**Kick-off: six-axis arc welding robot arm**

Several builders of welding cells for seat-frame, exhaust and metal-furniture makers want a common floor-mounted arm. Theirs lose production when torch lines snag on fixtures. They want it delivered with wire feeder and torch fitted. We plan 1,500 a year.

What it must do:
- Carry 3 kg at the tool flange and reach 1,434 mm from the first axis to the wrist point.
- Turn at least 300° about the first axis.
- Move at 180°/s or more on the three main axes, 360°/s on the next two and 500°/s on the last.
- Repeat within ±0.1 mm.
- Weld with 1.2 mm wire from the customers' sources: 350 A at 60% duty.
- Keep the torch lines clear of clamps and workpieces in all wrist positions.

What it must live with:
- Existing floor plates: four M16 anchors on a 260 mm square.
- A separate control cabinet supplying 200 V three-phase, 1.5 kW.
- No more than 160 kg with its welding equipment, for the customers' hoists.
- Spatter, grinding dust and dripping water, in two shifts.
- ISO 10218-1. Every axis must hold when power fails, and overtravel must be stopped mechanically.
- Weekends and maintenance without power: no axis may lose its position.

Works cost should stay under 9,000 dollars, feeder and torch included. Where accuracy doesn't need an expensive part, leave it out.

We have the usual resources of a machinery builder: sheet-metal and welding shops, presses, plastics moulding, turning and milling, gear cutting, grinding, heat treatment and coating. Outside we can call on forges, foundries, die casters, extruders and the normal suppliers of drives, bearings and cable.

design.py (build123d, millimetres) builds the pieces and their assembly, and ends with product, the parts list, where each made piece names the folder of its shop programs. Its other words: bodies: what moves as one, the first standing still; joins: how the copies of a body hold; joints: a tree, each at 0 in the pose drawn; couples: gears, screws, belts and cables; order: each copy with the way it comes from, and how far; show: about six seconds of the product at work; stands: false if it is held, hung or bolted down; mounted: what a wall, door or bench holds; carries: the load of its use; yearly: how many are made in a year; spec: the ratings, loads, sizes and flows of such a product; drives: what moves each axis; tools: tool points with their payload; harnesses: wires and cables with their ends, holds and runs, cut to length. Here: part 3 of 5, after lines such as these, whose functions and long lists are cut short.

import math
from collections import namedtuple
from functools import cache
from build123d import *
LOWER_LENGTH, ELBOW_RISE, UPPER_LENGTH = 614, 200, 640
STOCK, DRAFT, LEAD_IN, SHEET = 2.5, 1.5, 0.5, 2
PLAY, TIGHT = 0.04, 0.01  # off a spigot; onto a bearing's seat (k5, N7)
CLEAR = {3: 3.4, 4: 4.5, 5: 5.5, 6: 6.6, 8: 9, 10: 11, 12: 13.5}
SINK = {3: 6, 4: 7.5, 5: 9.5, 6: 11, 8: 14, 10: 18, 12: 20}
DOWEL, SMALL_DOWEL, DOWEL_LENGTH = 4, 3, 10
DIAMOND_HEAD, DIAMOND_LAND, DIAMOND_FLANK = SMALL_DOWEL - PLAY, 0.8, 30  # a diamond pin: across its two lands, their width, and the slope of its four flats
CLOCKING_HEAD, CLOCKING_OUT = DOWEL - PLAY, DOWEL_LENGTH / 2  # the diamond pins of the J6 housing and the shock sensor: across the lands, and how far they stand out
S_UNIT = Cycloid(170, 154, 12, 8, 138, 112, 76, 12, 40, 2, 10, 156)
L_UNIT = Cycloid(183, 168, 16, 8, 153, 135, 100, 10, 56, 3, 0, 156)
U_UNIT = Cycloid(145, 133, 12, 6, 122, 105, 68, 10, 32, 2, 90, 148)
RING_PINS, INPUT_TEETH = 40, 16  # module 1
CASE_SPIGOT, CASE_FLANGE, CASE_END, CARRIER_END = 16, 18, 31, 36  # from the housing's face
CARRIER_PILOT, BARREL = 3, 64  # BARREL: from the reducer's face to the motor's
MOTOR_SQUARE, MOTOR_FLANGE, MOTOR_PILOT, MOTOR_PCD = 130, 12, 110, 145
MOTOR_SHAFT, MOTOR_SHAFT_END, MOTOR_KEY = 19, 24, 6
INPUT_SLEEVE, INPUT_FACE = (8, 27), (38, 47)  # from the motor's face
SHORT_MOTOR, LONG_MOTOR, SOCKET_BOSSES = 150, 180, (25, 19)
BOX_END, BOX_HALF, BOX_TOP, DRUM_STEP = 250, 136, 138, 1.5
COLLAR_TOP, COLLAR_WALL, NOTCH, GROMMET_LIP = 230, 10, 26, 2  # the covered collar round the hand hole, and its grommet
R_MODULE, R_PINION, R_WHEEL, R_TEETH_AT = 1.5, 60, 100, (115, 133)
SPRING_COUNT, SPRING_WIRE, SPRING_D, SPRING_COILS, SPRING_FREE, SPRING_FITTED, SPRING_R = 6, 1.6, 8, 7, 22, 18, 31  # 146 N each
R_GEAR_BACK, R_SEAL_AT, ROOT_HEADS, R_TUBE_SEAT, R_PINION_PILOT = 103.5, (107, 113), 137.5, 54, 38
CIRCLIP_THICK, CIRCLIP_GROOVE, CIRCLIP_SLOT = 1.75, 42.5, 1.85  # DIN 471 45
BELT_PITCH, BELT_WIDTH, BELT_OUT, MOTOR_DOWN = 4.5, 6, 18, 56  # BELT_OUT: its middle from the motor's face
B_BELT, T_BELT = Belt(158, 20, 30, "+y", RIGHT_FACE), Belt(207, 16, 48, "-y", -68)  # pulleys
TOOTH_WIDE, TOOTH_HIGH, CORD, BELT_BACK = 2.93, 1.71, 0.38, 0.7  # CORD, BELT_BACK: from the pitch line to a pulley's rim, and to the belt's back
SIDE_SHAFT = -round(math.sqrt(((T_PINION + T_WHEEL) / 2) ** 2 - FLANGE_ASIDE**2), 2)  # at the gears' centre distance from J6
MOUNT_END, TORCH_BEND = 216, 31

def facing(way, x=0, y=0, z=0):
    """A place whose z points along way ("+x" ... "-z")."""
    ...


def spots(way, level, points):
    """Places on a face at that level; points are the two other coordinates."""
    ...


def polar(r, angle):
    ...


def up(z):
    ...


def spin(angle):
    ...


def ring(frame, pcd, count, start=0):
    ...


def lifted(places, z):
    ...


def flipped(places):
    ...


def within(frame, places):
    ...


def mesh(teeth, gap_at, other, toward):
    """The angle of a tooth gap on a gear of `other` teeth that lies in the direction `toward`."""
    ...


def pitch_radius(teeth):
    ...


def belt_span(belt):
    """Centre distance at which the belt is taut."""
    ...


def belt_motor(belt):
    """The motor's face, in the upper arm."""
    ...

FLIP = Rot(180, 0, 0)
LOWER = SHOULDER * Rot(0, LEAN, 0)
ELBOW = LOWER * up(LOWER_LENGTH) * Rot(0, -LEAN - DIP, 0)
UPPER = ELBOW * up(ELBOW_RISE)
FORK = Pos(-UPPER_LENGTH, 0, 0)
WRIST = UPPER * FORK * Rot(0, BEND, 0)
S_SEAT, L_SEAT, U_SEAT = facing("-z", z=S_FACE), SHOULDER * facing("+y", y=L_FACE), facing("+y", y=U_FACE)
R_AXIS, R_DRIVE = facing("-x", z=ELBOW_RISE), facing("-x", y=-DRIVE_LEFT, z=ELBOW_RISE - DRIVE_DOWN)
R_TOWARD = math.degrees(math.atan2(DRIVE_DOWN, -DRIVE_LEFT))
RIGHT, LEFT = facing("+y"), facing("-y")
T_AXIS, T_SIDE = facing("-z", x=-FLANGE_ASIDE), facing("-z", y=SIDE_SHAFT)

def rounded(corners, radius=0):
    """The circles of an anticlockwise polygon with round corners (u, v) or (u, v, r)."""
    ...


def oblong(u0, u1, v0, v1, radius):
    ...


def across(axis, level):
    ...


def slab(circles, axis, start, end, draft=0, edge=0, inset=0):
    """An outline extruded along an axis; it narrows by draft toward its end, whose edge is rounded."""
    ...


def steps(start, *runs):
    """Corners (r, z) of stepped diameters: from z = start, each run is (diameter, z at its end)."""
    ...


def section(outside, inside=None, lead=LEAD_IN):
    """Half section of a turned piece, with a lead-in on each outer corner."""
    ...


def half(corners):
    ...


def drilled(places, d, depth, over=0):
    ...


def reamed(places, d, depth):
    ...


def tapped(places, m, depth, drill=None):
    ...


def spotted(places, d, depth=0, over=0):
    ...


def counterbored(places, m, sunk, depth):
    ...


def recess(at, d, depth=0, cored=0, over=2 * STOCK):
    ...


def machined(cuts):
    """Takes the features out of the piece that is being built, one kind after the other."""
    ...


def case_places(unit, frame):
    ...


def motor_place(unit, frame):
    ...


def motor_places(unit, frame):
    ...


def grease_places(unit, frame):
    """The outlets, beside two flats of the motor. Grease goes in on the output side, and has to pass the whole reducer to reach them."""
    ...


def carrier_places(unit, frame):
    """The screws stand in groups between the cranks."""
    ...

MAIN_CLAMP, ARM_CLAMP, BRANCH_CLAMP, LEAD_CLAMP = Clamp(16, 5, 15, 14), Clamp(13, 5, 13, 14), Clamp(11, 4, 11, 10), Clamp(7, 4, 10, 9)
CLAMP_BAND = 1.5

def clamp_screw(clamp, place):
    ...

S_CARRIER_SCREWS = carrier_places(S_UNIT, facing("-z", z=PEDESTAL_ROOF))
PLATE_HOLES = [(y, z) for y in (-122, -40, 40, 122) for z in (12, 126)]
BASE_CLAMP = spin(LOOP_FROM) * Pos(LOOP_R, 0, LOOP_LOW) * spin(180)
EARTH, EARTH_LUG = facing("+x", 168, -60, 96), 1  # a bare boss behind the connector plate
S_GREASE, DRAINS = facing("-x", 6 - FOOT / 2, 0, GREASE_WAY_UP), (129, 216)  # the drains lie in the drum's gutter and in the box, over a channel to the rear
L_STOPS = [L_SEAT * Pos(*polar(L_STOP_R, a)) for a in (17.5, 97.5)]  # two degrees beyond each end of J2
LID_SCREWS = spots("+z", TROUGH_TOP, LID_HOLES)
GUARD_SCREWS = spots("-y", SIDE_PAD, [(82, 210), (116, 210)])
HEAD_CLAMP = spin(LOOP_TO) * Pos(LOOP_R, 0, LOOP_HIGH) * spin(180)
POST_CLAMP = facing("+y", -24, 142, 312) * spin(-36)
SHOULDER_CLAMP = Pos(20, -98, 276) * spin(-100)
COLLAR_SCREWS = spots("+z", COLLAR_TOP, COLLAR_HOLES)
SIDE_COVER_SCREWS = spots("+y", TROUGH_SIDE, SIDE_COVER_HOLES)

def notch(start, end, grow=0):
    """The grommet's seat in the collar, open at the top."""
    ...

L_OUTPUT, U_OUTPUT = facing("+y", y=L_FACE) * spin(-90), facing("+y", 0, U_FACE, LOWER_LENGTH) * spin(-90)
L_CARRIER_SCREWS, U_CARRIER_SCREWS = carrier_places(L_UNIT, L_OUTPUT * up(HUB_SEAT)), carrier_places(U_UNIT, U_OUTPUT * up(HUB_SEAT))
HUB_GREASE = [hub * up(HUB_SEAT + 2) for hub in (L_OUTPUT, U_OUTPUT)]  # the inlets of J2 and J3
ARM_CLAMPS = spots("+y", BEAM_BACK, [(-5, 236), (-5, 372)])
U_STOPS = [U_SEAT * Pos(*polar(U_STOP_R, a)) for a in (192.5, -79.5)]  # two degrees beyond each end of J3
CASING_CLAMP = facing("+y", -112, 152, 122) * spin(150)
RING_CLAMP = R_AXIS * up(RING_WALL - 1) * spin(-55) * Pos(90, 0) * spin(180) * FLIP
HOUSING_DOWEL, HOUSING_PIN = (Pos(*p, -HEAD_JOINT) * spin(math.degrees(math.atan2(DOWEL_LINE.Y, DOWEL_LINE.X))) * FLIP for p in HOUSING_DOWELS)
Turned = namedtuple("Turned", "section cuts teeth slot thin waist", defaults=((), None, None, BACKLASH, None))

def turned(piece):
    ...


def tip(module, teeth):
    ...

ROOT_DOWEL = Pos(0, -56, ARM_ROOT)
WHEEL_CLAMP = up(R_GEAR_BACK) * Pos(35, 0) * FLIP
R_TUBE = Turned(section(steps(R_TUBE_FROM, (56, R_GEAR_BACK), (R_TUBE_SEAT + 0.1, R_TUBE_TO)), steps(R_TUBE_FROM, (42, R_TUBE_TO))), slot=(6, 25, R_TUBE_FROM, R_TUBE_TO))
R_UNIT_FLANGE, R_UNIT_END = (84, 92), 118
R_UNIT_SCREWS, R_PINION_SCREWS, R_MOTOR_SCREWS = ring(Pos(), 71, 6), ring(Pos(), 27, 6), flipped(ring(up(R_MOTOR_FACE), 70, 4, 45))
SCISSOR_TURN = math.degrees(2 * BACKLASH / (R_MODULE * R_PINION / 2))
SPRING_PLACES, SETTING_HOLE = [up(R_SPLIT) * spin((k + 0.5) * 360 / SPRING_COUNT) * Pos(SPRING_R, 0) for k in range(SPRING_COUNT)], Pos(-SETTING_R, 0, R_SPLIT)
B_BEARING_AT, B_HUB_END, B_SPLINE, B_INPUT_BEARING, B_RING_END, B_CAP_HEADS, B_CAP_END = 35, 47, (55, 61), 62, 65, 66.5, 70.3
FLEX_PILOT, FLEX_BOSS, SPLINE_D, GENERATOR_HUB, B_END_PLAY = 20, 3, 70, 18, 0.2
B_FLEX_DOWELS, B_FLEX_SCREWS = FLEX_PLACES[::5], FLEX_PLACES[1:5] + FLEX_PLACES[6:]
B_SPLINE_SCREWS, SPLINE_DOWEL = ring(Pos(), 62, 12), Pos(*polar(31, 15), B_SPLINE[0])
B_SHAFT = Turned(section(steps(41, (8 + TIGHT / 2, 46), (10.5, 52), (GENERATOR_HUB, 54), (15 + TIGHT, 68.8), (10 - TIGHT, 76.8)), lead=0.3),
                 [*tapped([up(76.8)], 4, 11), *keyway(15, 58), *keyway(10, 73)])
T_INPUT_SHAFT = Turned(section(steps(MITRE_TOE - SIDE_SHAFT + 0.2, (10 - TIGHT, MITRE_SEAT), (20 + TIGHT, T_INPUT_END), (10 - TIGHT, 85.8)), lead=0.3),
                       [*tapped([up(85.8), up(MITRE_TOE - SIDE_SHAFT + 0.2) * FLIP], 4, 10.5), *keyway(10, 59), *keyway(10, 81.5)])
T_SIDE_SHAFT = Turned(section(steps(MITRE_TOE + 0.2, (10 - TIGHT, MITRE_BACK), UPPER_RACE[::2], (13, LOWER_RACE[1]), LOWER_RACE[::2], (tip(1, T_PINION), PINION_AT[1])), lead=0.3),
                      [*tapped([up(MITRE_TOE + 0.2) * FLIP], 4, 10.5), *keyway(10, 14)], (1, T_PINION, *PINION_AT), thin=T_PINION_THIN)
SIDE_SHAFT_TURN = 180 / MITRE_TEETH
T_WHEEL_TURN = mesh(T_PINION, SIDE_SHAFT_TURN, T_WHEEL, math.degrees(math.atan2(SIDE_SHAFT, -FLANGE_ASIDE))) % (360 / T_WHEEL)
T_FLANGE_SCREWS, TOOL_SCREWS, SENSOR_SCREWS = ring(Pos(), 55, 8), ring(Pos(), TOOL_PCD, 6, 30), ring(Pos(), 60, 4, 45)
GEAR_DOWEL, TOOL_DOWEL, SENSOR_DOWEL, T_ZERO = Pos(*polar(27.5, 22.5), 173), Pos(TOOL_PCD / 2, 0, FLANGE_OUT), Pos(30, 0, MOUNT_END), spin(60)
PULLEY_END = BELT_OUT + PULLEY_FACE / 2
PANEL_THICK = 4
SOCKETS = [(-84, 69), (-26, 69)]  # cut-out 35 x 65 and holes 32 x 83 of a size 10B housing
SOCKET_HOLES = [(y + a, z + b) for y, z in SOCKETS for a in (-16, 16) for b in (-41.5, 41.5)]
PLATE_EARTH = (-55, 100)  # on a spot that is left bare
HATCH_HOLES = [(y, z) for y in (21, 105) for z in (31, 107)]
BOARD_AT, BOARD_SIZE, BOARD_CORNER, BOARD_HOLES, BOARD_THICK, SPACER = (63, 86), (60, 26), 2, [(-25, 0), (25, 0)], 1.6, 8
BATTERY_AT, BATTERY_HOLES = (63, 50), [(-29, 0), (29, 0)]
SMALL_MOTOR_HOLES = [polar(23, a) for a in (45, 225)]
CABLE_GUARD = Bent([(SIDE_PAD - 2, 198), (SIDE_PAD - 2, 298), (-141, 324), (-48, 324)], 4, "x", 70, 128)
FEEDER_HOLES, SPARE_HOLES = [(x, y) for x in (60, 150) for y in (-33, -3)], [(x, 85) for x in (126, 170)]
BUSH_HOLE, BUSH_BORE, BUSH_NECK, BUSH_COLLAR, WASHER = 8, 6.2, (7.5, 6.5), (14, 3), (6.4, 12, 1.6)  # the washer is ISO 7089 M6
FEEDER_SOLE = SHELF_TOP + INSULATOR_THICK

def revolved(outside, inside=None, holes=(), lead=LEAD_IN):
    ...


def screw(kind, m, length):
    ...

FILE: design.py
@cache
def lip_seal(shaft, outside, width):
    r, out, w = shaft / 2, outside / 2, width
    with BuildPart() as seal:
        revolve(half([(r + 1.2, 0), (out - 0.5, 0), (out, 0.5), (out, w - 0.5), (out - 0.5, w), (out - 1.6, w), (out - 1.6, 1.8), (r + 2.4, 1.8), (r + 2.4, w - 0.4), (r + 1.2, w - 0.4), (r, 0.7 * w)]), Axis.Z)
    return seal.part


def make_circlip():
    r, lug, gap = CIRCLIP_GROOVE / 2, 6, 6
    with BuildPart() as clip:
        with BuildSketch():
            with Locations((0, 0.9)):
                Circle(r + 3.8)
            with Locations((0, -r - lug / 2 + 1)):
                RectangleRounded(gap + 2 * lug, lug + 2, 2)
                with GridLocations(gap + lug, 1, 2, 1):
                    Circle(1.25, mode=Mode.SUBTRACT)
            Circle(r, mode=Mode.SUBTRACT)
            Rectangle(gap, 2 * r, align=(Align.CENTER, Align.MAX), mode=Mode.SUBTRACT)
        extrude(amount=CIRCLIP_THICK)
    return clip.part


def dowel(d):
    return revolved(steps(0, (d, DOWEL_LENGTH)), lead=0.1 * d)


def diamond_pin(head, out):
    """Its head bears along y and is relieved along x."""
    slope, shank = math.tan(math.radians(DIAMOND_FLANK)), DOWEL_LENGTH - out
    waist = (DIAMOND_LAND + slope * math.sqrt(head**2 - DIAMOND_LAND**2)) / 2
    with BuildPart() as pin:
        add(revolved(steps(0, (DOWEL, shank), (head, DOWEL_LENGTH)), lead=0.3))
        with BuildSketch(Plane.XY.offset(shank)):
            Circle(DOWEL)
            Polygon((waist, 0), (0, waist / slope), (-waist, 0), (0, -waist / slope), align=None, mode=Mode.SUBTRACT)
        extrude(amount=out, mode=Mode.SUBTRACT)
    return pin.part


def make_diamond_pin():
    """The flexspline covers the shoulder of its thicker shank, and keeps it in."""
    return diamond_pin(DIAMOND_HEAD, FLEX_BOSS)


def make_clocking_pin():
    return diamond_pin(CLOCKING_HEAD, CLOCKING_OUT)


O_RING_CORD, O_RING_AT, O_RING_GROOVE = 2, -8, 1.6


def o_ring(unit):
    with BuildPart() as seal:
        Torus(unit.spigot / 2 - O_RING_GROOVE + O_RING_CORD / 2, O_RING_CORD / 2)
    return seal.part


def carrier_holes(unit):
    return tapped(carrier_places(unit, up(CARRIER_END)), unit.out_screw, 20)


def reducer_case(unit):
    spigot, bore, lip = unit.spigot - PLAY, unit.carrier + 0.1, INPUT_TEETH + 2 * unit.teeth
    return revolved(steps(-CASE_SPIGOT, (spigot, O_RING_AT - 1.4), (unit.spigot - 2 * O_RING_GROOVE, O_RING_AT + 1.4), (spigot, 0), (unit.flange, CASE_FLANGE), (spigot - 2, CASE_END)),
                    steps(-CASE_SPIGOT, (lip, -13), (bore, -4), (bore - 10, 19), (bore, CASE_END)), drilled(case_places(unit, up(CASE_FLANGE)), CLEAR[unit.screw], CASE_FLANGE), 0.3)


def crank_places(unit):
    return ring(Pos(), INPUT_TEETH + unit.teeth, unit.cranks)


def reducer_carrier(unit):
    d, lip = unit.carrier - PLAY, INPUT_TEETH + 2 * unit.teeth - 0.2
    return revolved(steps(-CASE_SPIGOT, (lip, -12.9), (d, -4.05), (d - 10, 19.05), (d, CARRIER_END)), steps(-CASE_SPIGOT, (24, CARRIER_END - 2), (unit.out_pcd - 24, CARRIER_END)),
                    carrier_holes(unit) + spotted(flipped(lifted(crank_places(unit), -CASE_SPIGOT)), 16.06, CASE_SPIGOT + CARRIER_END))


def crank(unit):
    """Crankshaft of a cycloidal reducer with its spur gear."""
    low, high = INPUT_FACE[0] + 0.5 - BARREL, INPUT_FACE[1] - 0.5 - BARREL
    return turned(Turned(section(steps(low - 2, (12, low), (tip(1, unit.teeth), high), (22, -CASE_SPIGOT), (16, 23)), lead=0), teeth=(1, unit.teeth, low, high)))


def motor_sockets(length):
    """Mouths of the power and encoder sockets of a large motor."""
    return facing("+x", MOTOR_SQUARE / 2 + 8, 0, 72 - length), facing("+x", 56, 0, 13 - length)


@cache
def large_motor(length):
    s = MOTOR_SQUARE / 2
    with BuildPart() as motor:
        with BuildSketch():
            Rectangle(MOTOR_SQUARE, MOTOR_SQUARE)
            Circle(82, mode=Mode.INTERSECT)
        extrude(amount=-MOTOR_FLANGE)
        with BuildSketch(Plane.XY.offset(-MOTOR_FLANGE)) as stator:
            Rectangle(MOTOR_SQUARE - 3, MOTOR_SQUARE - 3)
            chamfer(stator.vertices(), 30)
            with PolarLocations(MOTOR_PCD / 2 + 2, 4, 45):
                Circle(11, mode=Mode.SUBTRACT)
        extrude(amount=MOTOR_FLANGE + 52 - length)
        with BuildSketch(Plane.XY.offset(52 - length)):  # finned brake housing
            Circle(s - 4)
            with PolarLocations(s - 4, 36):
                Rectangle(8, 4, mode=Mode.SUBTRACT)
        extrude(amount=-24)
        add(slab([(0, 0, 49)], "z", 28 - length, -length, draft=2, edge=5))
        add(slab(oblong(-19, 19, -13, 13, 2), "z", -length, -length - 0.6))  # rating plate
        for place in flipped(ring(up(3 - length), 76, 4, 45)):  # sunk screws of the encoder's cap
            machined(spotted([place], SINK[3] + 1, over=4))
            add(place * screw("ISO4762", 3, 5))
        add(slab([(0, 0, (MOTOR_PILOT - PLAY) / 2)], "z", 0, 6, edge=0.8))
        for mouth, d in zip(motor_sockets(length), SOCKET_BOSSES):
            add(mouth * slab([(0, 0, d / 2)], "z", -14, 0))
        machined(drilled(ring(Pos(), MOTOR_PCD, 4, 45), CLEAR[8], MOTOR_FLANGE) + spotted([up(6)], 25.06, 60))
    return motor.part


LARGE_SHAFT_HOLE, SMALL_SHAFT_HOLE, R_SHAFT_HOLE = tapped([up(MOTOR_SHAFT_END)], 6, 15), tapped([up(PULLEY_END - 0.3)], 3, 9), tapped([up(30)], 4, 11)


def motor_shaft(outside, hole, d, key, high, start, end):
    """As sold, with its key."""
    with BuildPart() as shaft:
        revolve(half(section(outside, lead=0.3)), Axis.Z)
        add(slab([(0, start + key / 2, key / 2 - TIGHT), (0, end - key / 2, key / 2 - TIGHT)], "x", d / 2 - 1, high))
        machined(hole)
    return shaft.part


def make_large_motor_shaft():
    return motor_shaft(steps(-53, (25, 7), (MOTOR_SHAFT - TIGHT, MOTOR_SHAFT_END)), LARGE_SHAFT_HOLE, MOTOR_SHAFT, MOTOR_KEY, 12, 9, 21)


def make_j4_motor_shaft():
    return motor_shaft(steps(-30, (14, 18), (11 - TIGHT, 30)), R_SHAFT_HOLE, 11, 4, 7, 19, 29)


def make_wrist_motor_shaft():
    return motor_shaft(steps(-30, (11, 4), (8 - TIGHT, PULLEY_END - 0.3)), SMALL_SHAFT_HOLE, 8, 2, 4.8, 6, 18)


R_MOTOR_LENGTH, WRIST_MOTOR_LENGTH = 88, 100
R_SOCKETS = spots("+x", 36, [(0, -38), (0, -75)])  # sealed power and encoder sockets of the J4 motor


def small_motor(square, length, pilot, journal, places, m):
    with BuildPart() as motor:
        for start, end, inset in ((0, -6, 0), (-6, 32 - length, 0.6), (32 - length, 26 - length, 0), (26 - length, -length, 0.6)):
            add(slab(oblong(-square / 2, square / 2, -square / 2, square / 2, 3), "z", start, end, inset=inset))
        add(slab([(0, 0, (pilot - PLAY) / 2)], "z", 0, 2.5, edge=0.5))
        machined(drilled(places, CLEAR[m], 6) + spotted(lifted(places, -6), SINK[m] + 1.5, length) + spotted([up(2.5)], journal + 0.06, 33))
        with PolarLocations(square * 0.75, 4, 45), Locations((0, 0, -6 - length / 2)):
            Box(square * 0.3, 30, length, mode=Mode.SUBTRACT)
    return motor.part


def make_j4_motor():
    with BuildPart() as motor:
        add(small_motor(60, R_MOTOR_LENGTH, 50, 14, ring(Pos(), 70, 4, 45), 5))
        for mouth, d in zip(R_SOCKETS, SOCKET_BOSSES):
            add(mouth * slab([(0, 0, d / 2)], "z", -10, 0))
    return motor.part


def make_wrist_motor():
    return small_motor(40, WRIST_MOTOR_LENGTH, 30, 11, [Pos(*p) for p in SMALL_MOTOR_HOLES], 4)


R_OUTPUT_HOLES = tapped(lifted(R_PINION_SCREWS, R_UNIT_END), 5, 8, 9)


def make_j4_reducer_case():
    return revolved(steps(R_UNIT_FLANGE[0] - 6, (52, R_UNIT_FLANGE[0]), (79 - PLAY, R_UNIT_FLANGE[1]), (62, 114)), steps(R_UNIT_FLANGE[0] - 6, (43.3, 103), (50.1, 111), (43.3, 114)),
                    drilled(lifted(R_UNIT_SCREWS, R_UNIT_FLANGE[1]), CLEAR[4], 8), 0.3)


def make_j4_flexspline():
    return revolved(steps(78, (43.2, 103.05), (50, 110.95), (R_PINION_PILOT - PLAY, R_UNIT_END)), steps(78, (41.6, 102), (0, R_UNIT_END)), R_OUTPUT_HOLES, 0.3)


def make_j4_wave_generator():
    return turned(Turned(section(steps(72, (20, 78), (41.4, 84.2)), steps(72, (11, 84.2)), 0.3), slot=(4, 7.3, 72, 84.2)))


def make_j5_circular_spline():
    return revolved(steps(B_SPLINE[0], (SPLINE_D - TIGHT, B_SPLINE[1])), steps(B_SPLINE[0], (50.9, B_SPLINE[1])),
                    drilled(lifted(B_SPLINE_SCREWS, B_SPLINE[1]), 3.5, 6) + drilled([SPLINE_DOWEL * FLIP], SMALL_DOWEL + 0.1, 6), 0.3)


def make_j5_flexspline():
    boss = B_HUB_END + FLEX_BOSS
    return revolved(steps(B_HUB_END, (33, B_HUB_END + 0.6), (50.6, B_SPLINE[1] - 0.3)), steps(B_HUB_END, (FLEX_PILOT, boss), (33, B_HUB_END + 1.4), (49, B_SPLINE[1] - 0.3)),
                    drilled(lifted(B_FLEX_SCREWS, boss), CLEAR[4], FLEX_BOSS) + reamed(lifted(B_FLEX_DOWELS, boss), SMALL_DOWEL, FLEX_BOSS), 0)


def make_j5_wave_generator():
    outside = steps(54, (GENERATOR_HUB, 55), (48.8, 60.5), (19, B_INPUT_BEARING))
    return turned(Turned(section(outside, steps(54, (15 + 2 * TIGHT, B_INPUT_BEARING)), 0.3), slot=(3, 8.9, 54, B_INPUT_BEARING)))


def belt_layout(belt, frame):
    """Seen in the large pulley's frame: the way to the motor, where the belt leaves that pulley, and how far on its first tooth lies."""
    motor = (frame.inverse() * UPPER * belt_motor(belt)).position
    toward = math.atan2(motor.Y, motor.X)
    leave = toward - math.acos((pitch_radius(belt.large) - pitch_radius(belt.small)) / belt_span(belt))
    return Vector(motor.X, motor.Y), toward, leave, -leave * pitch_radius(belt.large) % BELT_PITCH


def motor_pulley_place(belt, frame):
    """Turned so that its grooves meet the belt's teeth."""
    motor, toward, leave, first = belt_layout(belt, frame)
    run = belt_span(belt) * math.sin(toward - leave)
    return frame * Pos(motor.X, motor.Y, abs(belt.seat)) * spin(math.degrees(leave + (first - run) / pitch_radius(belt.small)))


def timing_belt(belt, frame):
    motor, toward, leave, first = belt_layout(belt, frame)
    large, small, back = pitch_radius(belt.large), pitch_radius(belt.small), 2 * toward - leave
    run, wrap = belt_span(belt) * math.sin(toward - leave), small * (back - leave)

    def at(s, h, ahead=0):
        """s along the pitch line, h outside it, and ahead along its tangent there."""
        if s < run:
            centre, r, angle, on = Vector(), large, leave, s
        elif s < run + wrap:
            centre, r, angle, on = motor, small, leave + (s - run) / small, 0
        elif s < 2 * run + wrap:
            centre, r, angle, on = motor, small, back, s - run - wrap
        else:
            centre, r, angle, on = Vector(), large, back + (s - 2 * run - wrap) / large, 0
        return centre + Vector(r + h, on + ahead).rotate(Axis.Z, math.degrees(angle))

    def flank(k, side):
        depths = (CORD + TOOTH_HIGH, CORD + TOOTH_HIGH / 2, CORD)[::side]
        return Edge.make_three_point_arc(*(at(first + k * BELT_PITCH, -h, side * (math.sqrt(TOOTH_WIDE**2 - h**2) - TOOTH_WIDE / 2)) for h in depths))

    marks = [at(s, BELT_BACK) for s in (0, run, run + wrap / 2, run + wrap, 2 * run + wrap, (2 * run + wrap + belt.teeth * BELT_PITCH) / 2)]
    outside = Wire([Edge.make_line(*marks[:2]), Edge.make_three_point_arc(*marks[1:4]), Edge.make_line(*marks[3:5]), Edge.make_three_point_arc(*marks[4:], marks[0])])
    flanks = [flank(k, side) for k in range(belt.teeth) for side in (-1, 1)]
    inside = Wire([edge for a, b in zip(flanks, flanks[1:] + flanks[:1]) for edge in (a, Edge.make_line(a @ 1, b @ 0))])
    with BuildPart() as part:
        extrude(up(abs(belt.seat) + BELT_OUT - BELT_WIDTH / 2) * Face(outside, [inside]), BELT_WIDTH, (0, 0, 1))
    return part.part


def make_key():
    with BuildPart() as key:
        with BuildSketch():
            SlotOverall(6, 3, rotation=90)
        extrude(amount=3)
    return key.part


@cache
def cable_clamp(clamp):
    r = clamp.bore / 2 + CLAMP_BAND
    with BuildPart() as part:
        with BuildSketch(Plane.XZ):
            with Locations((0, r)):
                Circle(r)
            Rectangle(clamp.reach + clamp.screw + 1, 2 * CLAMP_BAND, align=Align.MIN)
            with Locations((0, r)):
                Circle(clamp.bore / 2, mode=Mode.SUBTRACT)
        extrude(amount=clamp.width / 2, both=True)
        machined(drilled([Pos(clamp.reach, 0, 2 * CLAMP_BAND)], CLEAR[clamp.screw], 3))
    return part.part


def make_grommet():
    with BuildPart() as grommet:
        add(notch(-COLLAR_WALL / 2, COLLAR_WALL / 2))
        for start in (-COLLAR_WALL / 2 - GROMMET_LIP, COLLAR_WALL / 2):
            add(notch(start, start + GROMMET_LIP, GROMMET_LIP))
        Cylinder(MAIN_CLAMP.bore / 2, 2 * COLLAR_WALL, rotation=(90, 0, 0), mode=Mode.SUBTRACT)
    return grommet.part


SPACER_HOLE = tapped([up(SPACER)], 3, SPACER)
BATTERY_TAPS = tapped([facing("-z", *p) for p in BATTERY_HOLES], 3, 6)


def make_spacer():
    with BuildPart() as spacer:
        with BuildSketch():
            RegularPolygon(2.75, 6, major_radius=False)
        extrude(amount=SPACER)
        machined(SPACER_HOLE)
    return spacer.part


def make_battery_pack():
    with BuildPart() as pack:
        add(slab(oblong(-33, 33, -6, 6, 3), "z", 0, 8))
        add(slab(oblong(-15, 15, 0, 16, 6), "x", -25, 25))
        machined(BATTERY_TAPS)
    return pack.part


SOCKET_HIGH, SOCKET_BACK, HOOD_END = 26, -12, 96


def make_base_socket():
    with BuildPart() as socket:
        add(slab(oblong(-21.5, 21.5, -46.5, 46.5, 4), "z", 0, 4))
        add(slab(oblong(-21, 21, -36.5, 36.5, 4), "z", 4, SOCKET_HIGH))
        add(slab(oblong(-17, 17, -32, 32, 3), "z", 0, SOCKET_BACK))
        add(slab(oblong(-17, 17, -32, 32, 3), "z", SOCKET_HIGH, SOCKET_HIGH - 12), mode=Mode.SUBTRACT)
        machined(drilled([Pos(a, b, 4) for a in (-16, 16) for b in (-41.5, 41.5)], CLEAR[4], 4))
    return socket.part


def make_base_plug():
    """Hood with its locking lever, a slanted shoulder and a cable gland."""
    with BuildPart() as hood:
        add(slab(rounded([(-36.5, SOCKET_HIGH, 1), (36.5, SOCKET_HIGH, 1), (36.5, 54, 8), (4, 78, 8), (-36.5, 78, 5)]), "x", -21, 21))
        add(slab(oblong(-17, 17, -32, 32, 3), "z", SOCKET_HIGH, SOCKET_HIGH - 11))
        add(slab([(0, -16, 15)], "z", 70, HOOD_END, edge=3))
        for x in (-21, 21):
            add(slab([(-22, 34, 5), (22, 34, 5), (0, 44, 6)], "x", x, x * 1.12))
    return hood.part


FEEDER_NOSE, FEEDER_FRONT, FEEDER_BACK, FEEDER_TAIL, GAS_INLET = -22, 14, 166, 186, 26
FEEDER_MOTOR, WELD_TERMINAL = Pos(54, 50, 238), facing("+x", 112, 30, 250)  # the motor stands behind the rolls, over its worm gear
# The motor's gear turns both lower rolls, and each of these the roll above it, which a sprung arm presses on the wire. Module 1
FEED_MIDDLE, ROLL_SPREAD, ROLL_TEETH, FEED_TEETH, ROLL_WIDTH, ROLL_AXLE, FEED_FACE = 90, 28, 36, 36, 16, 8, 4
WELD_WIRE, PINCH, WIRE_WAY, GAS_WAY, GUIDE_D = 1.2, 0.1, 2, 5, 8  # the grooves of a pair leave the wire's size less the pinch
# From here on, x and z count from the wire, midway between the rolls.
ARM_HALF, ARM_PIVOT, ARM_PIN, ARM_TOP, TONGUE_TOP, POST_TOP = 14, (-57, 20), 6, 38, 29, 22
FRAME_FACE, BAY_FLOOR, FRAME_REAR, FRAME_HALF, FRAME_FOOT = -20, ARM_HALF + 0.3, 22, FEEDER_BACK - FEED_MIDDLE, FEEDER_SOLE - ELBOW_RISE
GUARD_THICK, GUARD_RIM, GEAR_GUARD_HOLES, POWER_PIN = 2.5, 6, [(-23, -50), (23, -50)], 12
FEED = Pos(FEED_MIDDLE, 0, ELBOW_RISE)
FEED_GEAR_DROP = math.sqrt(((ROLL_TEETH + FEED_TEETH) / 2) ** 2 - ROLL_SPREAD**2)
FEED_GEAR_AT = -ROLL_TEETH / 2 - FEED_GEAR_DROP
FEED_GEAR = FEED * facing("-y", 0, ROLL_WIDTH / 2, FEED_GEAR_AT)
FEEDER_SIDES = [FEED, FEED * spin(180)]


def roll_pair(x):
    """The lower and the upper roll, turned into mesh."""
    lower = mesh(FEED_TEETH, 0, ROLL_TEETH, math.degrees(math.atan2(FEED_GEAR_DROP, x)))
    return [FEED * facing("-y", x, ROLL_WIDTH / 2, side * ROLL_TEETH / 2) * spin(turn) for side, turn in ((-1, lower), (1, mesh(ROLL_TEETH, lower, ROLL_TEETH, 90)))]


def both_sides(corners):
    """A symmetric outline from the corners of its +x half, listed upward."""
    return corners + [(-u, *rest) for u, *rest in corners[::-1] if u]


FEED_ROLLS = roll_pair(-ROLL_SPREAD) + roll_pair(ROLL_SPREAD)
ROLL_AXLES = [roll * up(z) for roll, z in zip(FEED_ROLLS, 2 * (ROLL_WIDTH + 0.2, ROLL_WIDTH / 2 + ARM_HALF - 2))]
AXLE_LENGTH, ARM_PIN_LENGTH = 2 * ARM_HALF - 4, BAY_FLOOR + FRAME_REAR
ARM_PINS = within(FEED, spots("-y", -BAY_FLOOR, both_sides([ARM_PIVOT])))
GEAR_GUARD_SCREWS = within(FEED, spots("-y", FRAME_FACE, GEAR_GUARD_HOLES))
FEEDER_TAPS = tapped(spots("-z", FEEDER_SOLE, FEEDER_HOLES), 6, 10, 11) + tapped(GEAR_GUARD_SCREWS, 4, 10)
OUTLET_TAP = tapped([facing("-x", FEEDER_NOSE, 0, ELBOW_RISE)], POWER_PIN, 18)


def make_feeder_frame():
    """A ribbed die casting: two ears beside the pressure arms, a stepped bay for the rolls, a flared foot, and the worm gear's case behind."""
    end, sole, (motor_x, motor_y, motor_z) = FRAME_HALF, FRAME_FOOT + 7, FEEDER_MOTOR.position - FEED.position
    outline = [(-44, sole - 3, 2), (end + 11, sole - 3, 2), (end, -26, 40), (end, ARM_TOP, 9), (-end, ARM_TOP, 9), (-end, -40, 5), (-44, -44, 6)]
    bay = [(17, -62, 14), (22, -41, 4), (48.5, -35, 14), (48.5, -6, 1.5), (57, -6, 2), (60, -15), (end - 5, -15), (end - 5, 11, 2), (65, 11, 2), (65, ARM_TOP + 10)]
    pockets = [[(41, -59), (63, -59), (41, -41)], [(48, -40), (56, -32), (71, -37), (79, -59), (71, -59)], [(54, -20), (71, -20), (71, -32), (54, -26)], [(-71, -20), (-71, -35), (-47, -38), (-54, -27), (-54, -20)]]
    with BuildPart() as casting:
        add(slab(rounded(outline), "y", FRAME_REAR, FRAME_FACE, edge=2))
        add(slab(rounded(both_sides(bay), 3), "y", FRAME_FACE - 1, BAY_FLOOR), mode=Mode.SUBTRACT)
        add([slab(rounded(p, 2), "y", FRAME_FACE - 1, FRAME_FACE + 13, draft=DRAFT, edge=1) for p in pockets], mode=Mode.SUBTRACT)
        add(slab(oblong(-BAY_FLOOR, BAY_FLOOR, 9, ARM_TOP + 10, 1), "x", -end - 1, end + 1), mode=Mode.SUBTRACT)  # the arms swing open between the ears
        add(slab(oblong(-46, end + 12, -42, FRAME_REAR, 6), "z", FRAME_FOOT, sole, edge=2))
        add([slab([(x - FEED_MIDDLE, y, 6.5)], "z", FRAME_FOOT, FRAME_FOOT + 14, edge=1.5) for x, y in FEEDER_HOLES])
        # Worm wheel's case, worm's barrel with the motor's flange, the gas way and the welding lead's seat
        add(slab([(0, FEED_GEAR_AT, 31)], "y", FRAME_REAR - 1, motor_y + 18, draft=DRAFT, edge=5))
        add(slab([(motor_x, motor_y, 16)], "z", motor_z - 1, FEED_GEAR_AT - 22, edge=5))
        add(slab(oblong(motor_x - 4, motor_x + 4, FRAME_REAR - 2, motor_y, 1), "z", motor_z - 1, FEED_GEAR_AT))
        add(slab([(motor_x, motor_y, 30)], "z", motor_z, motor_z - 10, edge=4))
        add(slab([(GAS_INLET, 0, 6)], "x", -end, FEEDER_TAIL - FEED_MIDDLE, edge=1))
        add(slab(oblong(0, 22, FRAME_REAR - 4, 41, 3), "z", ARM_TOP, ARM_TOP - 12, edge=2))
        # The lower rolls' bosses and the wire's inlet.
        add([slab([(x, -ROLL_TEETH / 2, 7)], "y", FRAME_REAR, ROLL_WIDTH / 2 + 0.2) for x in (-ROLL_SPREAD, ROLL_SPREAD)])
        add(slab([(0, 0, 9)], "x", end - 1, FEEDER_TAIL - FEED_MIDDLE, edge=2))
        add(slab([(0, 0, GUIDE_D / 2)], "x", -end, end), mode=Mode.SUBTRACT)
        add([slab([(y, 0, d / 2)], "x", -end, FEEDER_TAIL) for y, d in ((0, WIRE_WAY), (GAS_INLET, GAS_WAY))], mode=Mode.SUBTRACT)
    with BuildPart() as frame:
        add(FEED * casting.part)
        machined(FEEDER_TAPS + spotted(FEED_ROLLS[::2], ROLL_AXLE, AXLE_LENGTH - ROLL_WIDTH) + spotted([FEED_GEAR], 10 + 2 * PLAY, 31) + spotted(ARM_PINS, ARM_PIN, ARM_PIN_LENGTH))
    return frame.part


def make_gear_guard():
    """It hides the motor's gear and the lower rolls' teeth: a V-shaped rib over a dished, round-bottomed shield."""
    outline = [(35, -63, 16), (35, -26, 5), (58, -8), (53, 0), (27, -16, 20), (0, -22, 20)]
    dish, floor = [(29, -57, 10), (29, -27, 2), (0, -32, 20)], FRAME_FACE - GUARD_THICK
    with BuildPart() as guard:
        add(slab(rounded(both_sides(outline), 3), "y", FRAME_FACE, FRAME_FACE - GUARD_RIM, edge=2))
        add(slab(rounded(both_sides(dish)), "y", FRAME_FACE - GUARD_RIM, floor), mode=Mode.SUBTRACT)
        add(slab(rounded(both_sides([(34, -42, 4), (50, -32, 12), (52, -10, 2), (0, -30, 20)])), "y", FRAME_FACE, floor))
        add(slab([(0, FEED_GEAR_AT, 11)], "y", FRAME_FACE, FRAME_FACE - GUARD_RIM - 1.5, edge=1))
        machined(spotted([facing("-y", 0, FRAME_FACE, FEED_GEAR_AT)], 11, over=2 * GUARD_RIM) + spotted(spots("-y", floor, GEAR_GUARD_HOLES), CLEAR[4], GUARD_THICK))
    return guard.part


def make_feed_roll():
    """The grooved roll on its gear."""
    rim_d, middle = ROLL_TEETH - 0.2, ROLL_WIDTH / 2
    outside = steps(0, (tip(1, ROLL_TEETH), FEED_FACE), (ROLL_TEETH - 4, FEED_FACE + 0.5), (rim_d, middle - WELD_WIRE / 2), (ROLL_TEETH - WELD_WIRE + PINCH, middle + WELD_WIRE / 2),
                    (rim_d, ROLL_WIDTH - 2), (14, ROLL_WIDTH))
    return turned(Turned(section(outside, steps(0, (ROLL_AXLE + 2 * PLAY, ROLL_WIDTH)), 0.3), teeth=(1, ROLL_TEETH, 0, FEED_FACE)))


def make_feeder_gear():
    return turned(Turned(section(steps(-30, (10, 0), (tip(1, FEED_TEETH), FEED_FACE), (20, 12), (10, 27)), lead=0.3), teeth=(1, FEED_TEETH, 0, FEED_FACE)))


def make_roll_axle():
    with BuildPart() as axle:
        revolve(half(section(steps(-AXLE_LENGTH, (ROLL_AXLE, 0), (11, 3)))), Axis.Z)
        with BuildSketch(Plane.XY.offset(3)):
            RegularPolygon(2, 6, major_radius=False)
        extrude(amount=-2.5, mode=Mode.SUBTRACT)
    return axle.part


def make_pressure_arm():
    """A bar that hooks down to its pivot, two shield-shaped cheeks round the upper roll, and a tongue under the knob."""
    axle = (-ROLL_SPREAD, ROLL_TEETH / 2)
    outline = [(-64, 13, 6.5), (-50, 13, 6.5), (-50, 29, 2), (-45, 29, 2), (-41, 14, 12), (-ROLL_SPREAD, 2, 8), (-14, 15, 12), (-12, ARM_TOP, 4), (-55, ARM_TOP, 8), (-64, 30, 8)]
    with BuildPart() as arm:
        add(slab(rounded(outline), "y", 0, -ARM_HALF, edge=1.5))
        add(slab(oblong(-20, -3, TONGUE_TOP - 5, TONGUE_TOP, 1), "y", 0, 3 - ARM_HALF))
        add(slab([(*axle, ROLL_TEETH / 2 + 1.5), (axle[0], ARM_TOP, 11)], "y", 0, -ROLL_WIDTH / 2 - 0.2), mode=Mode.SUBTRACT)
        cheek = spots("-y", -ARM_HALF, [axle])
        machined(recess(cheek[0], 14, 2) + spotted(cheek, ROLL_AXLE, ARM_HALF) + spotted(spots("-y", -ARM_HALF, [ARM_PIVOT]), ARM_PIN, ARM_HALF))
        mirror(about=Plane.XZ)
    return arm.part


def make_arm_pin():
    with BuildPart() as pin:
        add(slab([(0, 0, ARM_PIN / 2)], "z", 0, -ARM_PIN_LENGTH, edge=0.5))
        add(slab([(0, 0, 4.5)], "z", 0, 3, edge=2))
    return pin.part


def make_centre_guide():
    """The brass post between the pairs of rolls: it leads the wire from one to the other, and anchors the tension bolt."""
    with BuildPart() as post:
        add(slab(rounded(both_sides([(6.5, -15, 6), (8, POST_TOP, 2)])), "y", BAY_FLOOR, -ARM_HALF, edge=1.5))
        add(facing("+x") * revolved([(1.6, -18), *steps(-10, (GUIDE_D, 10)), (1.6, 18)], lead=0))
        add(facing("-y", 0, -ARM_HALF, -8) * screw("ISO4762", 4, 6))
        add(slab([(0, 0, WIRE_WAY / 2)], "x", -20, 20), mode=Mode.SUBTRACT)
    return post.part


def make_wire_guide():
    """A pointed tube from the frame's end wall to the rolls."""
    with BuildPart() as guide:
        add(facing("+x") * revolved([(1.6, ROLL_SPREAD + 10), *steps(ROLL_SPREAD + 18, (GUIDE_D, FRAME_HALF))], steps(ROLL_SPREAD + 10, (WIRE_WAY, FRAME_HALF)), lead=0))
        with BuildSketch(Plane.YZ.offset(FRAME_HALF - 5)):
            RegularPolygon(6.5, 6, major_radius=False)
            Circle(WIRE_WAY / 2, mode=Mode.SUBTRACT)
        extrude(amount=-6)
    return guide.part


def make_pressure_knob():
    """Tension bolt, spring cup and knob; the cup bears on the tongues of both arms."""
    with BuildPart() as knob:
        revolve(half(section(steps(POST_TOP, (5, TONGUE_TOP), (16, TONGUE_TOP + 3), (14, ARM_TOP + 1)))), Axis.Z)
        with Locations(up(ARM_TOP)), PolarLocations(7.5, 8):
            Cylinder(1.5, 10, mode=Mode.SUBTRACT)
    return knob.part


def make_feeder_motor():
    with BuildPart() as motor:
        revolve(half(section(steps(0, (58, 10), (63, 44), (69, 50), (67, 123), (59, 130), (20, 133)), lead=1)), Axis.Z)
        add(each(ring(up(130), 44, 2), screw("ISO4762", 4, 6)))  # heads of its tie bolts
    return motor.part


def make_insulating_bush():
    neck, length = BUSH_NECK
    return revolved(steps(-length, (neck, 0), BUSH_COLLAR), steps(-length, (BUSH_BORE, BUSH_COLLAR[1])), lead=0.3)


def make_terminal_boot():
    """It covers the welding lead's lug."""
    seat_at = ELBOW_RISE + ARM_TOP - WELD_TERMINAL.position.Z
    with BuildPart() as boot:
        add(slab(rounded(both_sides([(10, seat_at, 3), (10, 10, 9)])), "z", 0, -22, edge=2.5))
    return boot.part


def make_feeder_outlet():
    """Brass block that hands wire, current and gas to the torch cable: a gas lug on top, a screw in its side, and the current bolt below."""
    with BuildPart() as block:
        add(slab(rounded([(FEEDER_NOSE, -17), (FEEDER_FRONT, -17), (FEEDER_FRONT, 17), (FEEDER_NOSE, 17)], 3), "y", 32, -18, edge=2))
        add(slab(rounded([(-18, 12), (3, 12), (2, 34, 4), (-10, 34, 4)], 2), "y", 12, -14, edge=1.5))
        add(slab(oblong(-20, 8, -36, -12, 5), "y", 12, -10, edge=1.5))
        with BuildSketch(across("y", -10)), Locations((-7, -26)):
            RegularPolygon(6.5, 6, major_radius=False)
        extrude(amount=5.5)
        machined(spotted([facing("-y", -7, -18, 3)], SINK[6], 5))
        add(facing("-y", -7, -13, 3) * screw("ISO4762", 5, 5))
        add(slab([(0, 0, WIRE_WAY / 2)], "x", FEEDER_NOSE, FEEDER_FRONT), mode=Mode.SUBTRACT)
        add([slab([(GAS_INLET, 0, GAS_WAY / 2)], "x", -6, FEEDER_FRONT), slab([(-3, 0, 2)], "y", 0, GAS_INLET)], mode=Mode.SUBTRACT)  # the gas way
    with BuildPart() as outlet:
        add(up(ELBOW_RISE) * block.part)
        machined(OUTLET_TAP)
    return outlet.part


# The torch cable's swivel; z runs forward from the outlet, along J4. Plug and housing stand still, and the J4 tube turns the spindle by the lug of its sleeve.
# The welding current crosses on a louvred contact band, the gas inside an O-ring, and the shock sensor's two cores on slip rings.
# Both bearings sit in the insulating housing, so no current passes their balls
SWIVEL_D, PLUG_BODY, PLUG_END, PIN_LENGTH, SPINDLE_PIN, LOCK_RING = 30, 24, 28, 14, 14, 2.5
SWIVEL_SEAL_AT, SWIVEL_CORD, BAND_AT, BAND_SEAT, BAND_THICK, LOUVRES, CONTACT_PRESS = 5.5, 1.5, (9, 26), 16, 0.2, 20, 0.2
SWIVEL_BEARING, SWIVEL_BEARINGS_AT, SLIP_RING, SLIP_RINGS_AT, BRUSH_ROOM = (15, 24, 5), (31, 57), (17.5, 20, 4), (40, 49), 12
RING_ROOM, SWIVEL_FRONT = (SWIVEL_BEARINGS_AT[0] + SWIVEL_BEARING[2], SWIVEL_BEARINGS_AT[1]), SWIVEL_BEARINGS_AT[1] + SWIVEL_BEARING[2]
SPINDLE_HEAD, SPINDLE_END, LEAD_CIRCLE, SENSOR_SOCKET = 24, 86, 14, facing("+y", 0, 20, 31)


def make_torch_cable_plug():
    """The power pin, with spanner flats and the socket in which the spindle turns."""
    socket_d, groove = SPINDLE_PIN + 0.2, SPINDLE_PIN + 1.7 * SWIVEL_CORD
    inside = steps(-PIN_LENGTH, (GAS_WAY, 2), (socket_d, SWIVEL_SEAL_AT - 1), (groove, SWIVEL_SEAL_AT + 1), (socket_d, BAND_AT[0]), (BAND_SEAT, BAND_AT[1]), (socket_d, PLUG_END))
    with BuildPart() as plug:
        revolve(half(section(steps(-PIN_LENGTH, (POWER_PIN, 0), (SWIVEL_D, PLUG_BODY), (SWIVEL_BEARING[1], PLUG_END)), inside, 0.3)), Axis.Z)
        with Locations(up(8)), GridLocations(1, SWIVEL_D, 1, 2):
            Box(SWIVEL_D, 3, 10, mode=Mode.SUBTRACT)
    return plug.part


def make_swivel_seal():
    with BuildPart() as seal:
        Torus(SPINDLE_PIN / 2 + 0.425 * SWIVEL_CORD, SWIVEL_CORD / 2)
    return seal.part


def make_contact_band():
    """Its silver-plated louvres bow inward and press on the spindle; each carries 18 A."""
    (start, end), seat_r, waist = BAND_AT, BAND_SEAT / 2, SPINDLE_PIN / 2 - CONTACT_PRESS + BAND_THICK
    middle = (start + end) / 2
    back = [(seat_r, start), (seat_r, start + 2), (waist, middle - 1), (waist, middle + 1), (seat_r, end - 2), (seat_r, end)]
    with BuildPart() as band:
        revolve(half(section(back, [(r - BAND_THICK, z) for r, z in back], 0)), Axis.Z)
        with Locations(up(middle)), PolarLocations(waist, LOUVRES):
            Box(4, 0.5, end - start - 3, mode=Mode.SUBTRACT)
    return band.part


def make_swivel_housing():
    """It holds both bearings, the brushes and their M8 socket."""
    with BuildPart() as housing:
        revolve(half(section(steps(PLUG_BODY, (SWIVEL_D, SWIVEL_FRONT)))), Axis.Z)
        add(SENSOR_SOCKET * revolved(steps(-8, (11, -4), (8, 0))))
        revolve(half(section(steps(PLUG_BODY, (SWIVEL_BEARING[1], RING_ROOM[0]), (22, RING_ROOM[1]), (SWIVEL_BEARING[1], SWIVEL_FRONT)), lead=0)), Axis.Z, mode=Mode.SUBTRACT)
        with Locations((0, BRUSH_ROOM / 2, sum(RING_ROOM) / 2)):
            Box(BRUSH_ROOM, BRUSH_ROOM, 16, mode=Mode.SUBTRACT)
    return housing.part


def make_slip_brush():
    """A leaf that stands out from the housing's wall and presses on its ring."""
    with BuildPart() as brush:
        with Locations((-BRUSH_ROOM / 2, SLIP_RING[1] / 2 - CONTACT_PRESS, 0.5)):
            Box(BRUSH_ROOM - 2, 0.3, SLIP_RING[2] - 1, align=Align.MIN)
    return brush.part


def make_swivel_spindle():
    """The power leads are crimped in its head, where the gas leaves the wire's way for its own hose. A groove takes the sensor's cores from the slip rings."""
    rear, fork = SWIVEL_BEARINGS_AT[0], SWIVEL_FRONT + 8
    with BuildPart() as spindle:
        revolve(half(section(steps(2.5, (SPINDLE_PIN, rear), (SWIVEL_BEARING[0], SWIVEL_FRONT), (SLIP_RING[0], SWIVEL_FRONT + 2), (SPINDLE_HEAD, SPINDLE_END)),
                             steps(2.5, (GAS_WAY, fork + 3), (WIRE_WAY, SPINDLE_END)), 0.3)), Axis.Z)
        add(slab([(0, fork, 1.8)], "x", 0, LEAD_CIRCLE / 2), mode=Mode.SUBTRACT)
        machined(drilled([Pos(LEAD_CIRCLE / 2, 0, SPINDLE_END)], 4, SPINDLE_END - fork + 2) + spotted([Pos(*polar(LEAD_CIRCLE / 2, 45), SPINDLE_END)], 3, SPINDLE_END - SLIP_RINGS_AT[0]))
    return spindle.part

def make_swivel_sleeve():
    """It insulates the spindle's head, and its pointed lug slides into the keyway of the J4 tube."""
    wide, out, start = R_TUBE.slot[0] / 2 - 0.1, R_TUBE.slot[1] - 1, SWIVEL_FRONT + 2
    with BuildPart() as cover:
        add(slab(rounded(both_sides([(1, start + 1), (wide, start + 6), (wide, SPINDLE_END - 1)]), 0.5), "x", SWIVEL_D / 2 - 1, out))
        revolve(half(section(steps(start, (SWIVEL_D, SPINDLE_END)), steps(start, (SPINDLE_HEAD, SPINDLE_END)))), Axis.Z)
    return cover.part


SENSOR_FLANGE, SENSOR_END, HOLDER_END, NUT_END, NECK_STRAIGHT, NECK_RADIUS, NECK_OUT, NOZZLE_LENGTH = 228, 274, 314, 338, 352, 70, 32, 72
NOZZLE = Pos(NECK_RADIUS, 0, NECK_STRAIGHT) * Rot(0, TORCH_BEND, 0) * Pos(-NECK_RADIUS, 0, NECK_OUT)


def make_sensor_flange():
    return revolved(steps(MOUNT_END - 4, (44 - PLAY, MOUNT_END), (78, SENSOR_FLANGE)), steps(MOUNT_END - 4, (GAS_WAY, SENSOR_FLANGE)),
                    holes=counterbored(lifted(SENSOR_SCREWS, SENSOR_FLANGE), 4, 4, 12) + reamed([SENSOR_DOWEL * FLIP], DOWEL, 6), lead=1)


def make_shock_sensor():
    return revolved(steps(SENSOR_FLANGE, (50, 246), (46, 250), (50, 262), (42, SENSOR_END)), steps(SENSOR_FLANGE, (GAS_WAY, SENSOR_END)), lead=1)


def make_torch_holder():
    with BuildPart() as holder:
        revolve(half(section(steps(SENSOR_END, (34, 282), (42, 308), (34, HOLDER_END)), steps(SENSOR_END, (GAS_WAY, HOLDER_END)), lead=1.5)), Axis.Z)
        add(slab(oblong(-9, 9, 286, 306, 3), "x", 0, -30, edge=2))
        add(slab([(0, 296, 10)], "x", -30, -44, edge=3))
    return holder.part


def make_torch_nut():
    return revolved(steps(HOLDER_END, (31, 330), (24, NUT_END)), steps(HOLDER_END, (GAS_WAY, NUT_END)), lead=1.5)


def make_torch_neck():
    with BuildPart() as neck:
        with BuildLine(Plane.XZ):
            straight = Line((0, NUT_END), (0, NECK_STRAIGHT))
            bow = JernArc(straight @ 1, straight % 1, NECK_RADIUS, -TORCH_BEND)
            PolarLine(bow @ 1, NECK_OUT, 90 - TORCH_BEND)
        with BuildSketch(Plane.XY.offset(NUT_END)):
            Circle(8.5)
            Circle(GAS_WAY / 2, mode=Mode.SUBTRACT)
        sweep()
    return neck.part


def make_gas_nozzle():
    """With the contact tip inside; the gas leaves its holder by two holes."""
    end = NOZZLE_LENGTH
    with BuildPart() as nozzle:
        revolve(half([(0, 0), (11, 0), (11, end - 26), (8, end), (6.8, end), (9, end - 26), (9, 24), (3.5, 24), (3.5, end - 8), (2, end - 1), (0.6, end - 1), (0.6, end + 12), (0, end + 12)]), Axis.Z)
        add([slab([(0, 0, GAS_WAY / 2)], "z", 0, 31), slab([(0, 28, 1.5)], "x", -5, 5)], mode=Mode.SUBTRACT)
    return nozzle.part


# ================================================================ where things stand
S_KIT, L_KIT, U_KIT = S_SEAT, L_SEAT, ELBOW * U_SEAT
# name, unit, frames of the case and of the carrier, their bodies, and the carrier's turn for one of the joint
Main = namedtuple("Main", "name unit case carrier housed carried sense")
S_JOINT = Main("S", S_UNIT, S_KIT, S_KIT, "head", "base", 1)
L_JOINT = Main("L", L_UNIT, L_KIT, LOWER * L_OUTPUT, "head", "lower arm", -1)
U_JOINT = Main("U", U_UNIT, U_KIT, LOWER * U_OUTPUT, "casing", "lower arm", -1)
MAINS = (S_JOINT, L_JOINT, U_JOINT)
S_MOTOR, L_MOTOR, U_MOTOR = (motor_place(j.unit, j.case) for j in MAINS)
INPUTS = [j.carrier * up(-BARREL) for j in MAINS]


def cranks(joint):
    step = 360 / joint.unit.cranks
    return [joint.carrier * p * spin(mesh(INPUT_TEETH, 0, joint.unit.teeth, k * step)) for k, p in enumerate(crank_places(joint.unit))]


J4, J4_DRIVE = ELBOW * R_AXIS, ELBOW * R_DRIVE
J4_PINION = J4_DRIVE * spin(mesh(R_WHEEL, 0, R_PINION, R_TOWARD) + SCISSOR_TURN / 2)
GEAR_SPRINGS = [J4_PINION * p * facing("-y", y=SPRING_FITTED / 2) for p in SPRING_PLACES]
J5_FIXED, J5, J6_INPUT = UPPER * FORK * RIGHT, WRIST * RIGHT, WRIST * LEFT
J6, J6_SIDE = WRIST * T_AXIS, WRIST * T_SIDE * spin(SIDE_SHAFT_TURN)
J6_WHEEL, MITRES = J6 * spin(T_WHEEL_TURN), [J6_INPUT * up(-SIDE_SHAFT), J6_SIDE]
B_MOTOR, T_MOTOR = UPPER * belt_motor(B_BELT), UPPER * belt_motor(T_BELT)
B_ROTOR, T_ROTOR = motor_pulley_place(B_BELT, J5_FIXED), motor_pulley_place(T_BELT, J6_INPUT)
PANEL = facing("+x", BOX_END)
PANEL_OUT = PANEL * up(PANEL_THICK)
SOCKET_PLACES = [PANEL_OUT * Pos(*p) for p in SOCKETS]
BOARD_FOOT, BATTERY = (PANEL_OUT * Pos(*p) * FLIP for p in (BOARD_AT, BATTERY_AT))
SPACERS = [BOARD_FOOT * Pos(*p) for p in BOARD_HOLES]
STOP_PADS = [*L_STOPS, *within(ELBOW, U_STOPS)]
MAIN_CLAMPS = [BASE_CLAMP, HEAD_CLAMP]
ALL_ARM_CLAMPS = [POST_CLAMP, *within(LOWER, ARM_CLAMPS), ELBOW * CASING_CLAMP]
LEAD_CLAMPS = [ELBOW * RING_CLAMP, J4 * WHEEL_CLAMP]
DOWELS, CLOCKING_PINS = [WRIST * HOUSING_DOWEL, J4 * ROOT_DOWEL, J6 * TOOL_DOWEL], [WRIST * HOUSING_PIN, J6 * SENSOR_DOWEL]
SMALL_DOWELS = [J6_WHEEL * GEAR_DOWEL, J5_FIXED * SPLINE_DOWEL]
PANEL_EARTH, TORCH_PLUG = PANEL * Pos(*PLATE_EARTH) * FLIP, UPPER * facing("-x", FEEDER_NOSE)
SPINDLE, SWIVEL_BEARINGS, SLIP_RINGS = TORCH_PLUG * spin(90), *([TORCH_PLUG * up(z) for z in levels] for levels in (SWIVEL_BEARINGS_AT, SLIP_RINGS_AT))
KEYS = [frame * c.at * up(-c.depth) for frame, shaft in ((J5_FIXED, B_SHAFT), (J6_INPUT, T_INPUT_SHAFT), (J6_SIDE, T_SIDE_SHAFT)) for c in shaft.cuts if c.kind == "keyway"]


def clamp_heads(clamp, places):
    return [clamp_screw(clamp, p) * up(2 * CLAMP_BAND) for p in places]


# The M10 carrier screws are drawn to 25 kN: 235 MPa under their heads, and 2250 N m of friction at J2.
# Screws are class 12.9 and set with threadlocker, which also seals them. Motors, carriers, housings and covers lie on liquid gasket.
SCREW_KINDS = {"Screw": "ISO4762", "Earth screw": "ISO4762", "Countersunk screw": "ISO10642", "Grease plug": "plug", "Collar screw": "collar"}
FASTENINGS = {  # what they hold: screw, body, places of the heads
    "S carrier": ("Screw M12x35", "base", S_CARRIER_SCREWS),
    "S case": ("Screw M8x35", "head", case_places(S_UNIT, S_KIT * up(CASE_FLANGE))),
    "L case": ("Screw M8x35", "head", case_places(L_UNIT, L_KIT * up(CASE_FLANGE))),
    "U case": ("Screw M6x30", "casing", case_places(U_UNIT, U_KIT * up(CASE_FLANGE))),
    "L carrier": ("Screw M10x35", "lower arm", within(LOWER, L_CARRIER_SCREWS)),
    "U carrier": ("Screw M10x35", "lower arm", within(LOWER, U_CARRIER_SCREWS)),
    **{f"{j.name} motor": ("Screw M8x25", j.housed, lifted(motor_places(j.unit, j.case), MOTOR_FLANGE)) for j in MAINS},
    **{f"{j.name} gear": ("Screw M6x35", f"{j.name} rotor", [p * up(INPUT_FACE[1])]) for j, p in zip(MAINS, INPUTS)},
    **{f"{j.name} grease": ("Grease plug M6x6", j.housed, grease_places(j.unit, j.case)) for j in MAINS},
    "S inlet": ("Grease plug M10x8", "base", [S_GREASE]),
    "hub inlets": ("Grease plug M6x6", "lower arm", within(LOWER, HUB_GREASE)),
    "connector plate": ("Screw M5x12", "base", [PANEL_OUT * Pos(*p) for p in PLATE_HOLES]),
    "earth": ("Earth screw M5x10", "base", [EARTH * up(EARTH_LUG)]),
    "plate earth": ("Earth screw M4x6", "base", [PANEL_EARTH * up(EARTH_LUG)]),
    "sockets": ("Screw M4x8", "base", [PANEL_OUT * Pos(*p, 4) for p in SOCKET_HOLES]),
    "battery plate": ("Screw M4x6", "base", [PANEL_OUT * Pos(*p, SHEET) for p in HATCH_HOLES]),
    "battery": ("Screw M3x6", "base", [BATTERY * Pos(*p, -SHEET) * FLIP for p in BATTERY_HOLES]),
    "spacers": ("Screw M3x5", "base", flipped(lifted(SPACERS, -SHEET))),
    "board": ("Screw M3x5", "base", lifted(SPACERS, SPACER + BOARD_THICK)),
    "base clamp": ("Screw M5x12", "base", clamp_heads(MAIN_CLAMP, [BASE_CLAMP])),
    "loop clamp": ("Screw M5x12", "head", clamp_heads(MAIN_CLAMP, [HEAD_CLAMP])),
    "hand hole cover": ("Screw M4x10", "head", lifted(COLLAR_SCREWS, SHEET)),
    "side cover": ("Screw M5x10", "head", lifted(SIDE_COVER_SCREWS, SHEET)),
    "shoulder clamp": ("Screw M4x10", "head", clamp_heads(BRANCH_CLAMP, [SHOULDER_CLAMP])),
    "post clamp": ("Screw M5x12", "head", clamp_heads(ARM_CLAMP, ALL_ARM_CLAMPS[:1])),
    "arm clamps": ("Screw M5x12", "lower arm", clamp_heads(ARM_CLAMP, ALL_ARM_CLAMPS[1:3])),
    "casing clamp": ("Screw M5x12", "casing", clamp_heads(ARM_CLAMP, ALL_ARM_CLAMPS[3:])),
    "ring clamp": ("Screw M4x8", "casing", clamp_heads(LEAD_CLAMP, LEAD_CLAMPS[:1])),
    "wheel clamp": ("Screw M4x8", "upper arm", clamp_heads(LEAD_CLAMP, LEAD_CLAMPS[1:2])),
    "trough lid": ("Screw M5x12", "head", lifted(LID_SCREWS, SHEET)),
    "cable guard": ("Screw M6x12", "head", lifted(GUARD_SCREWS, CABLE_GUARD.thick)),
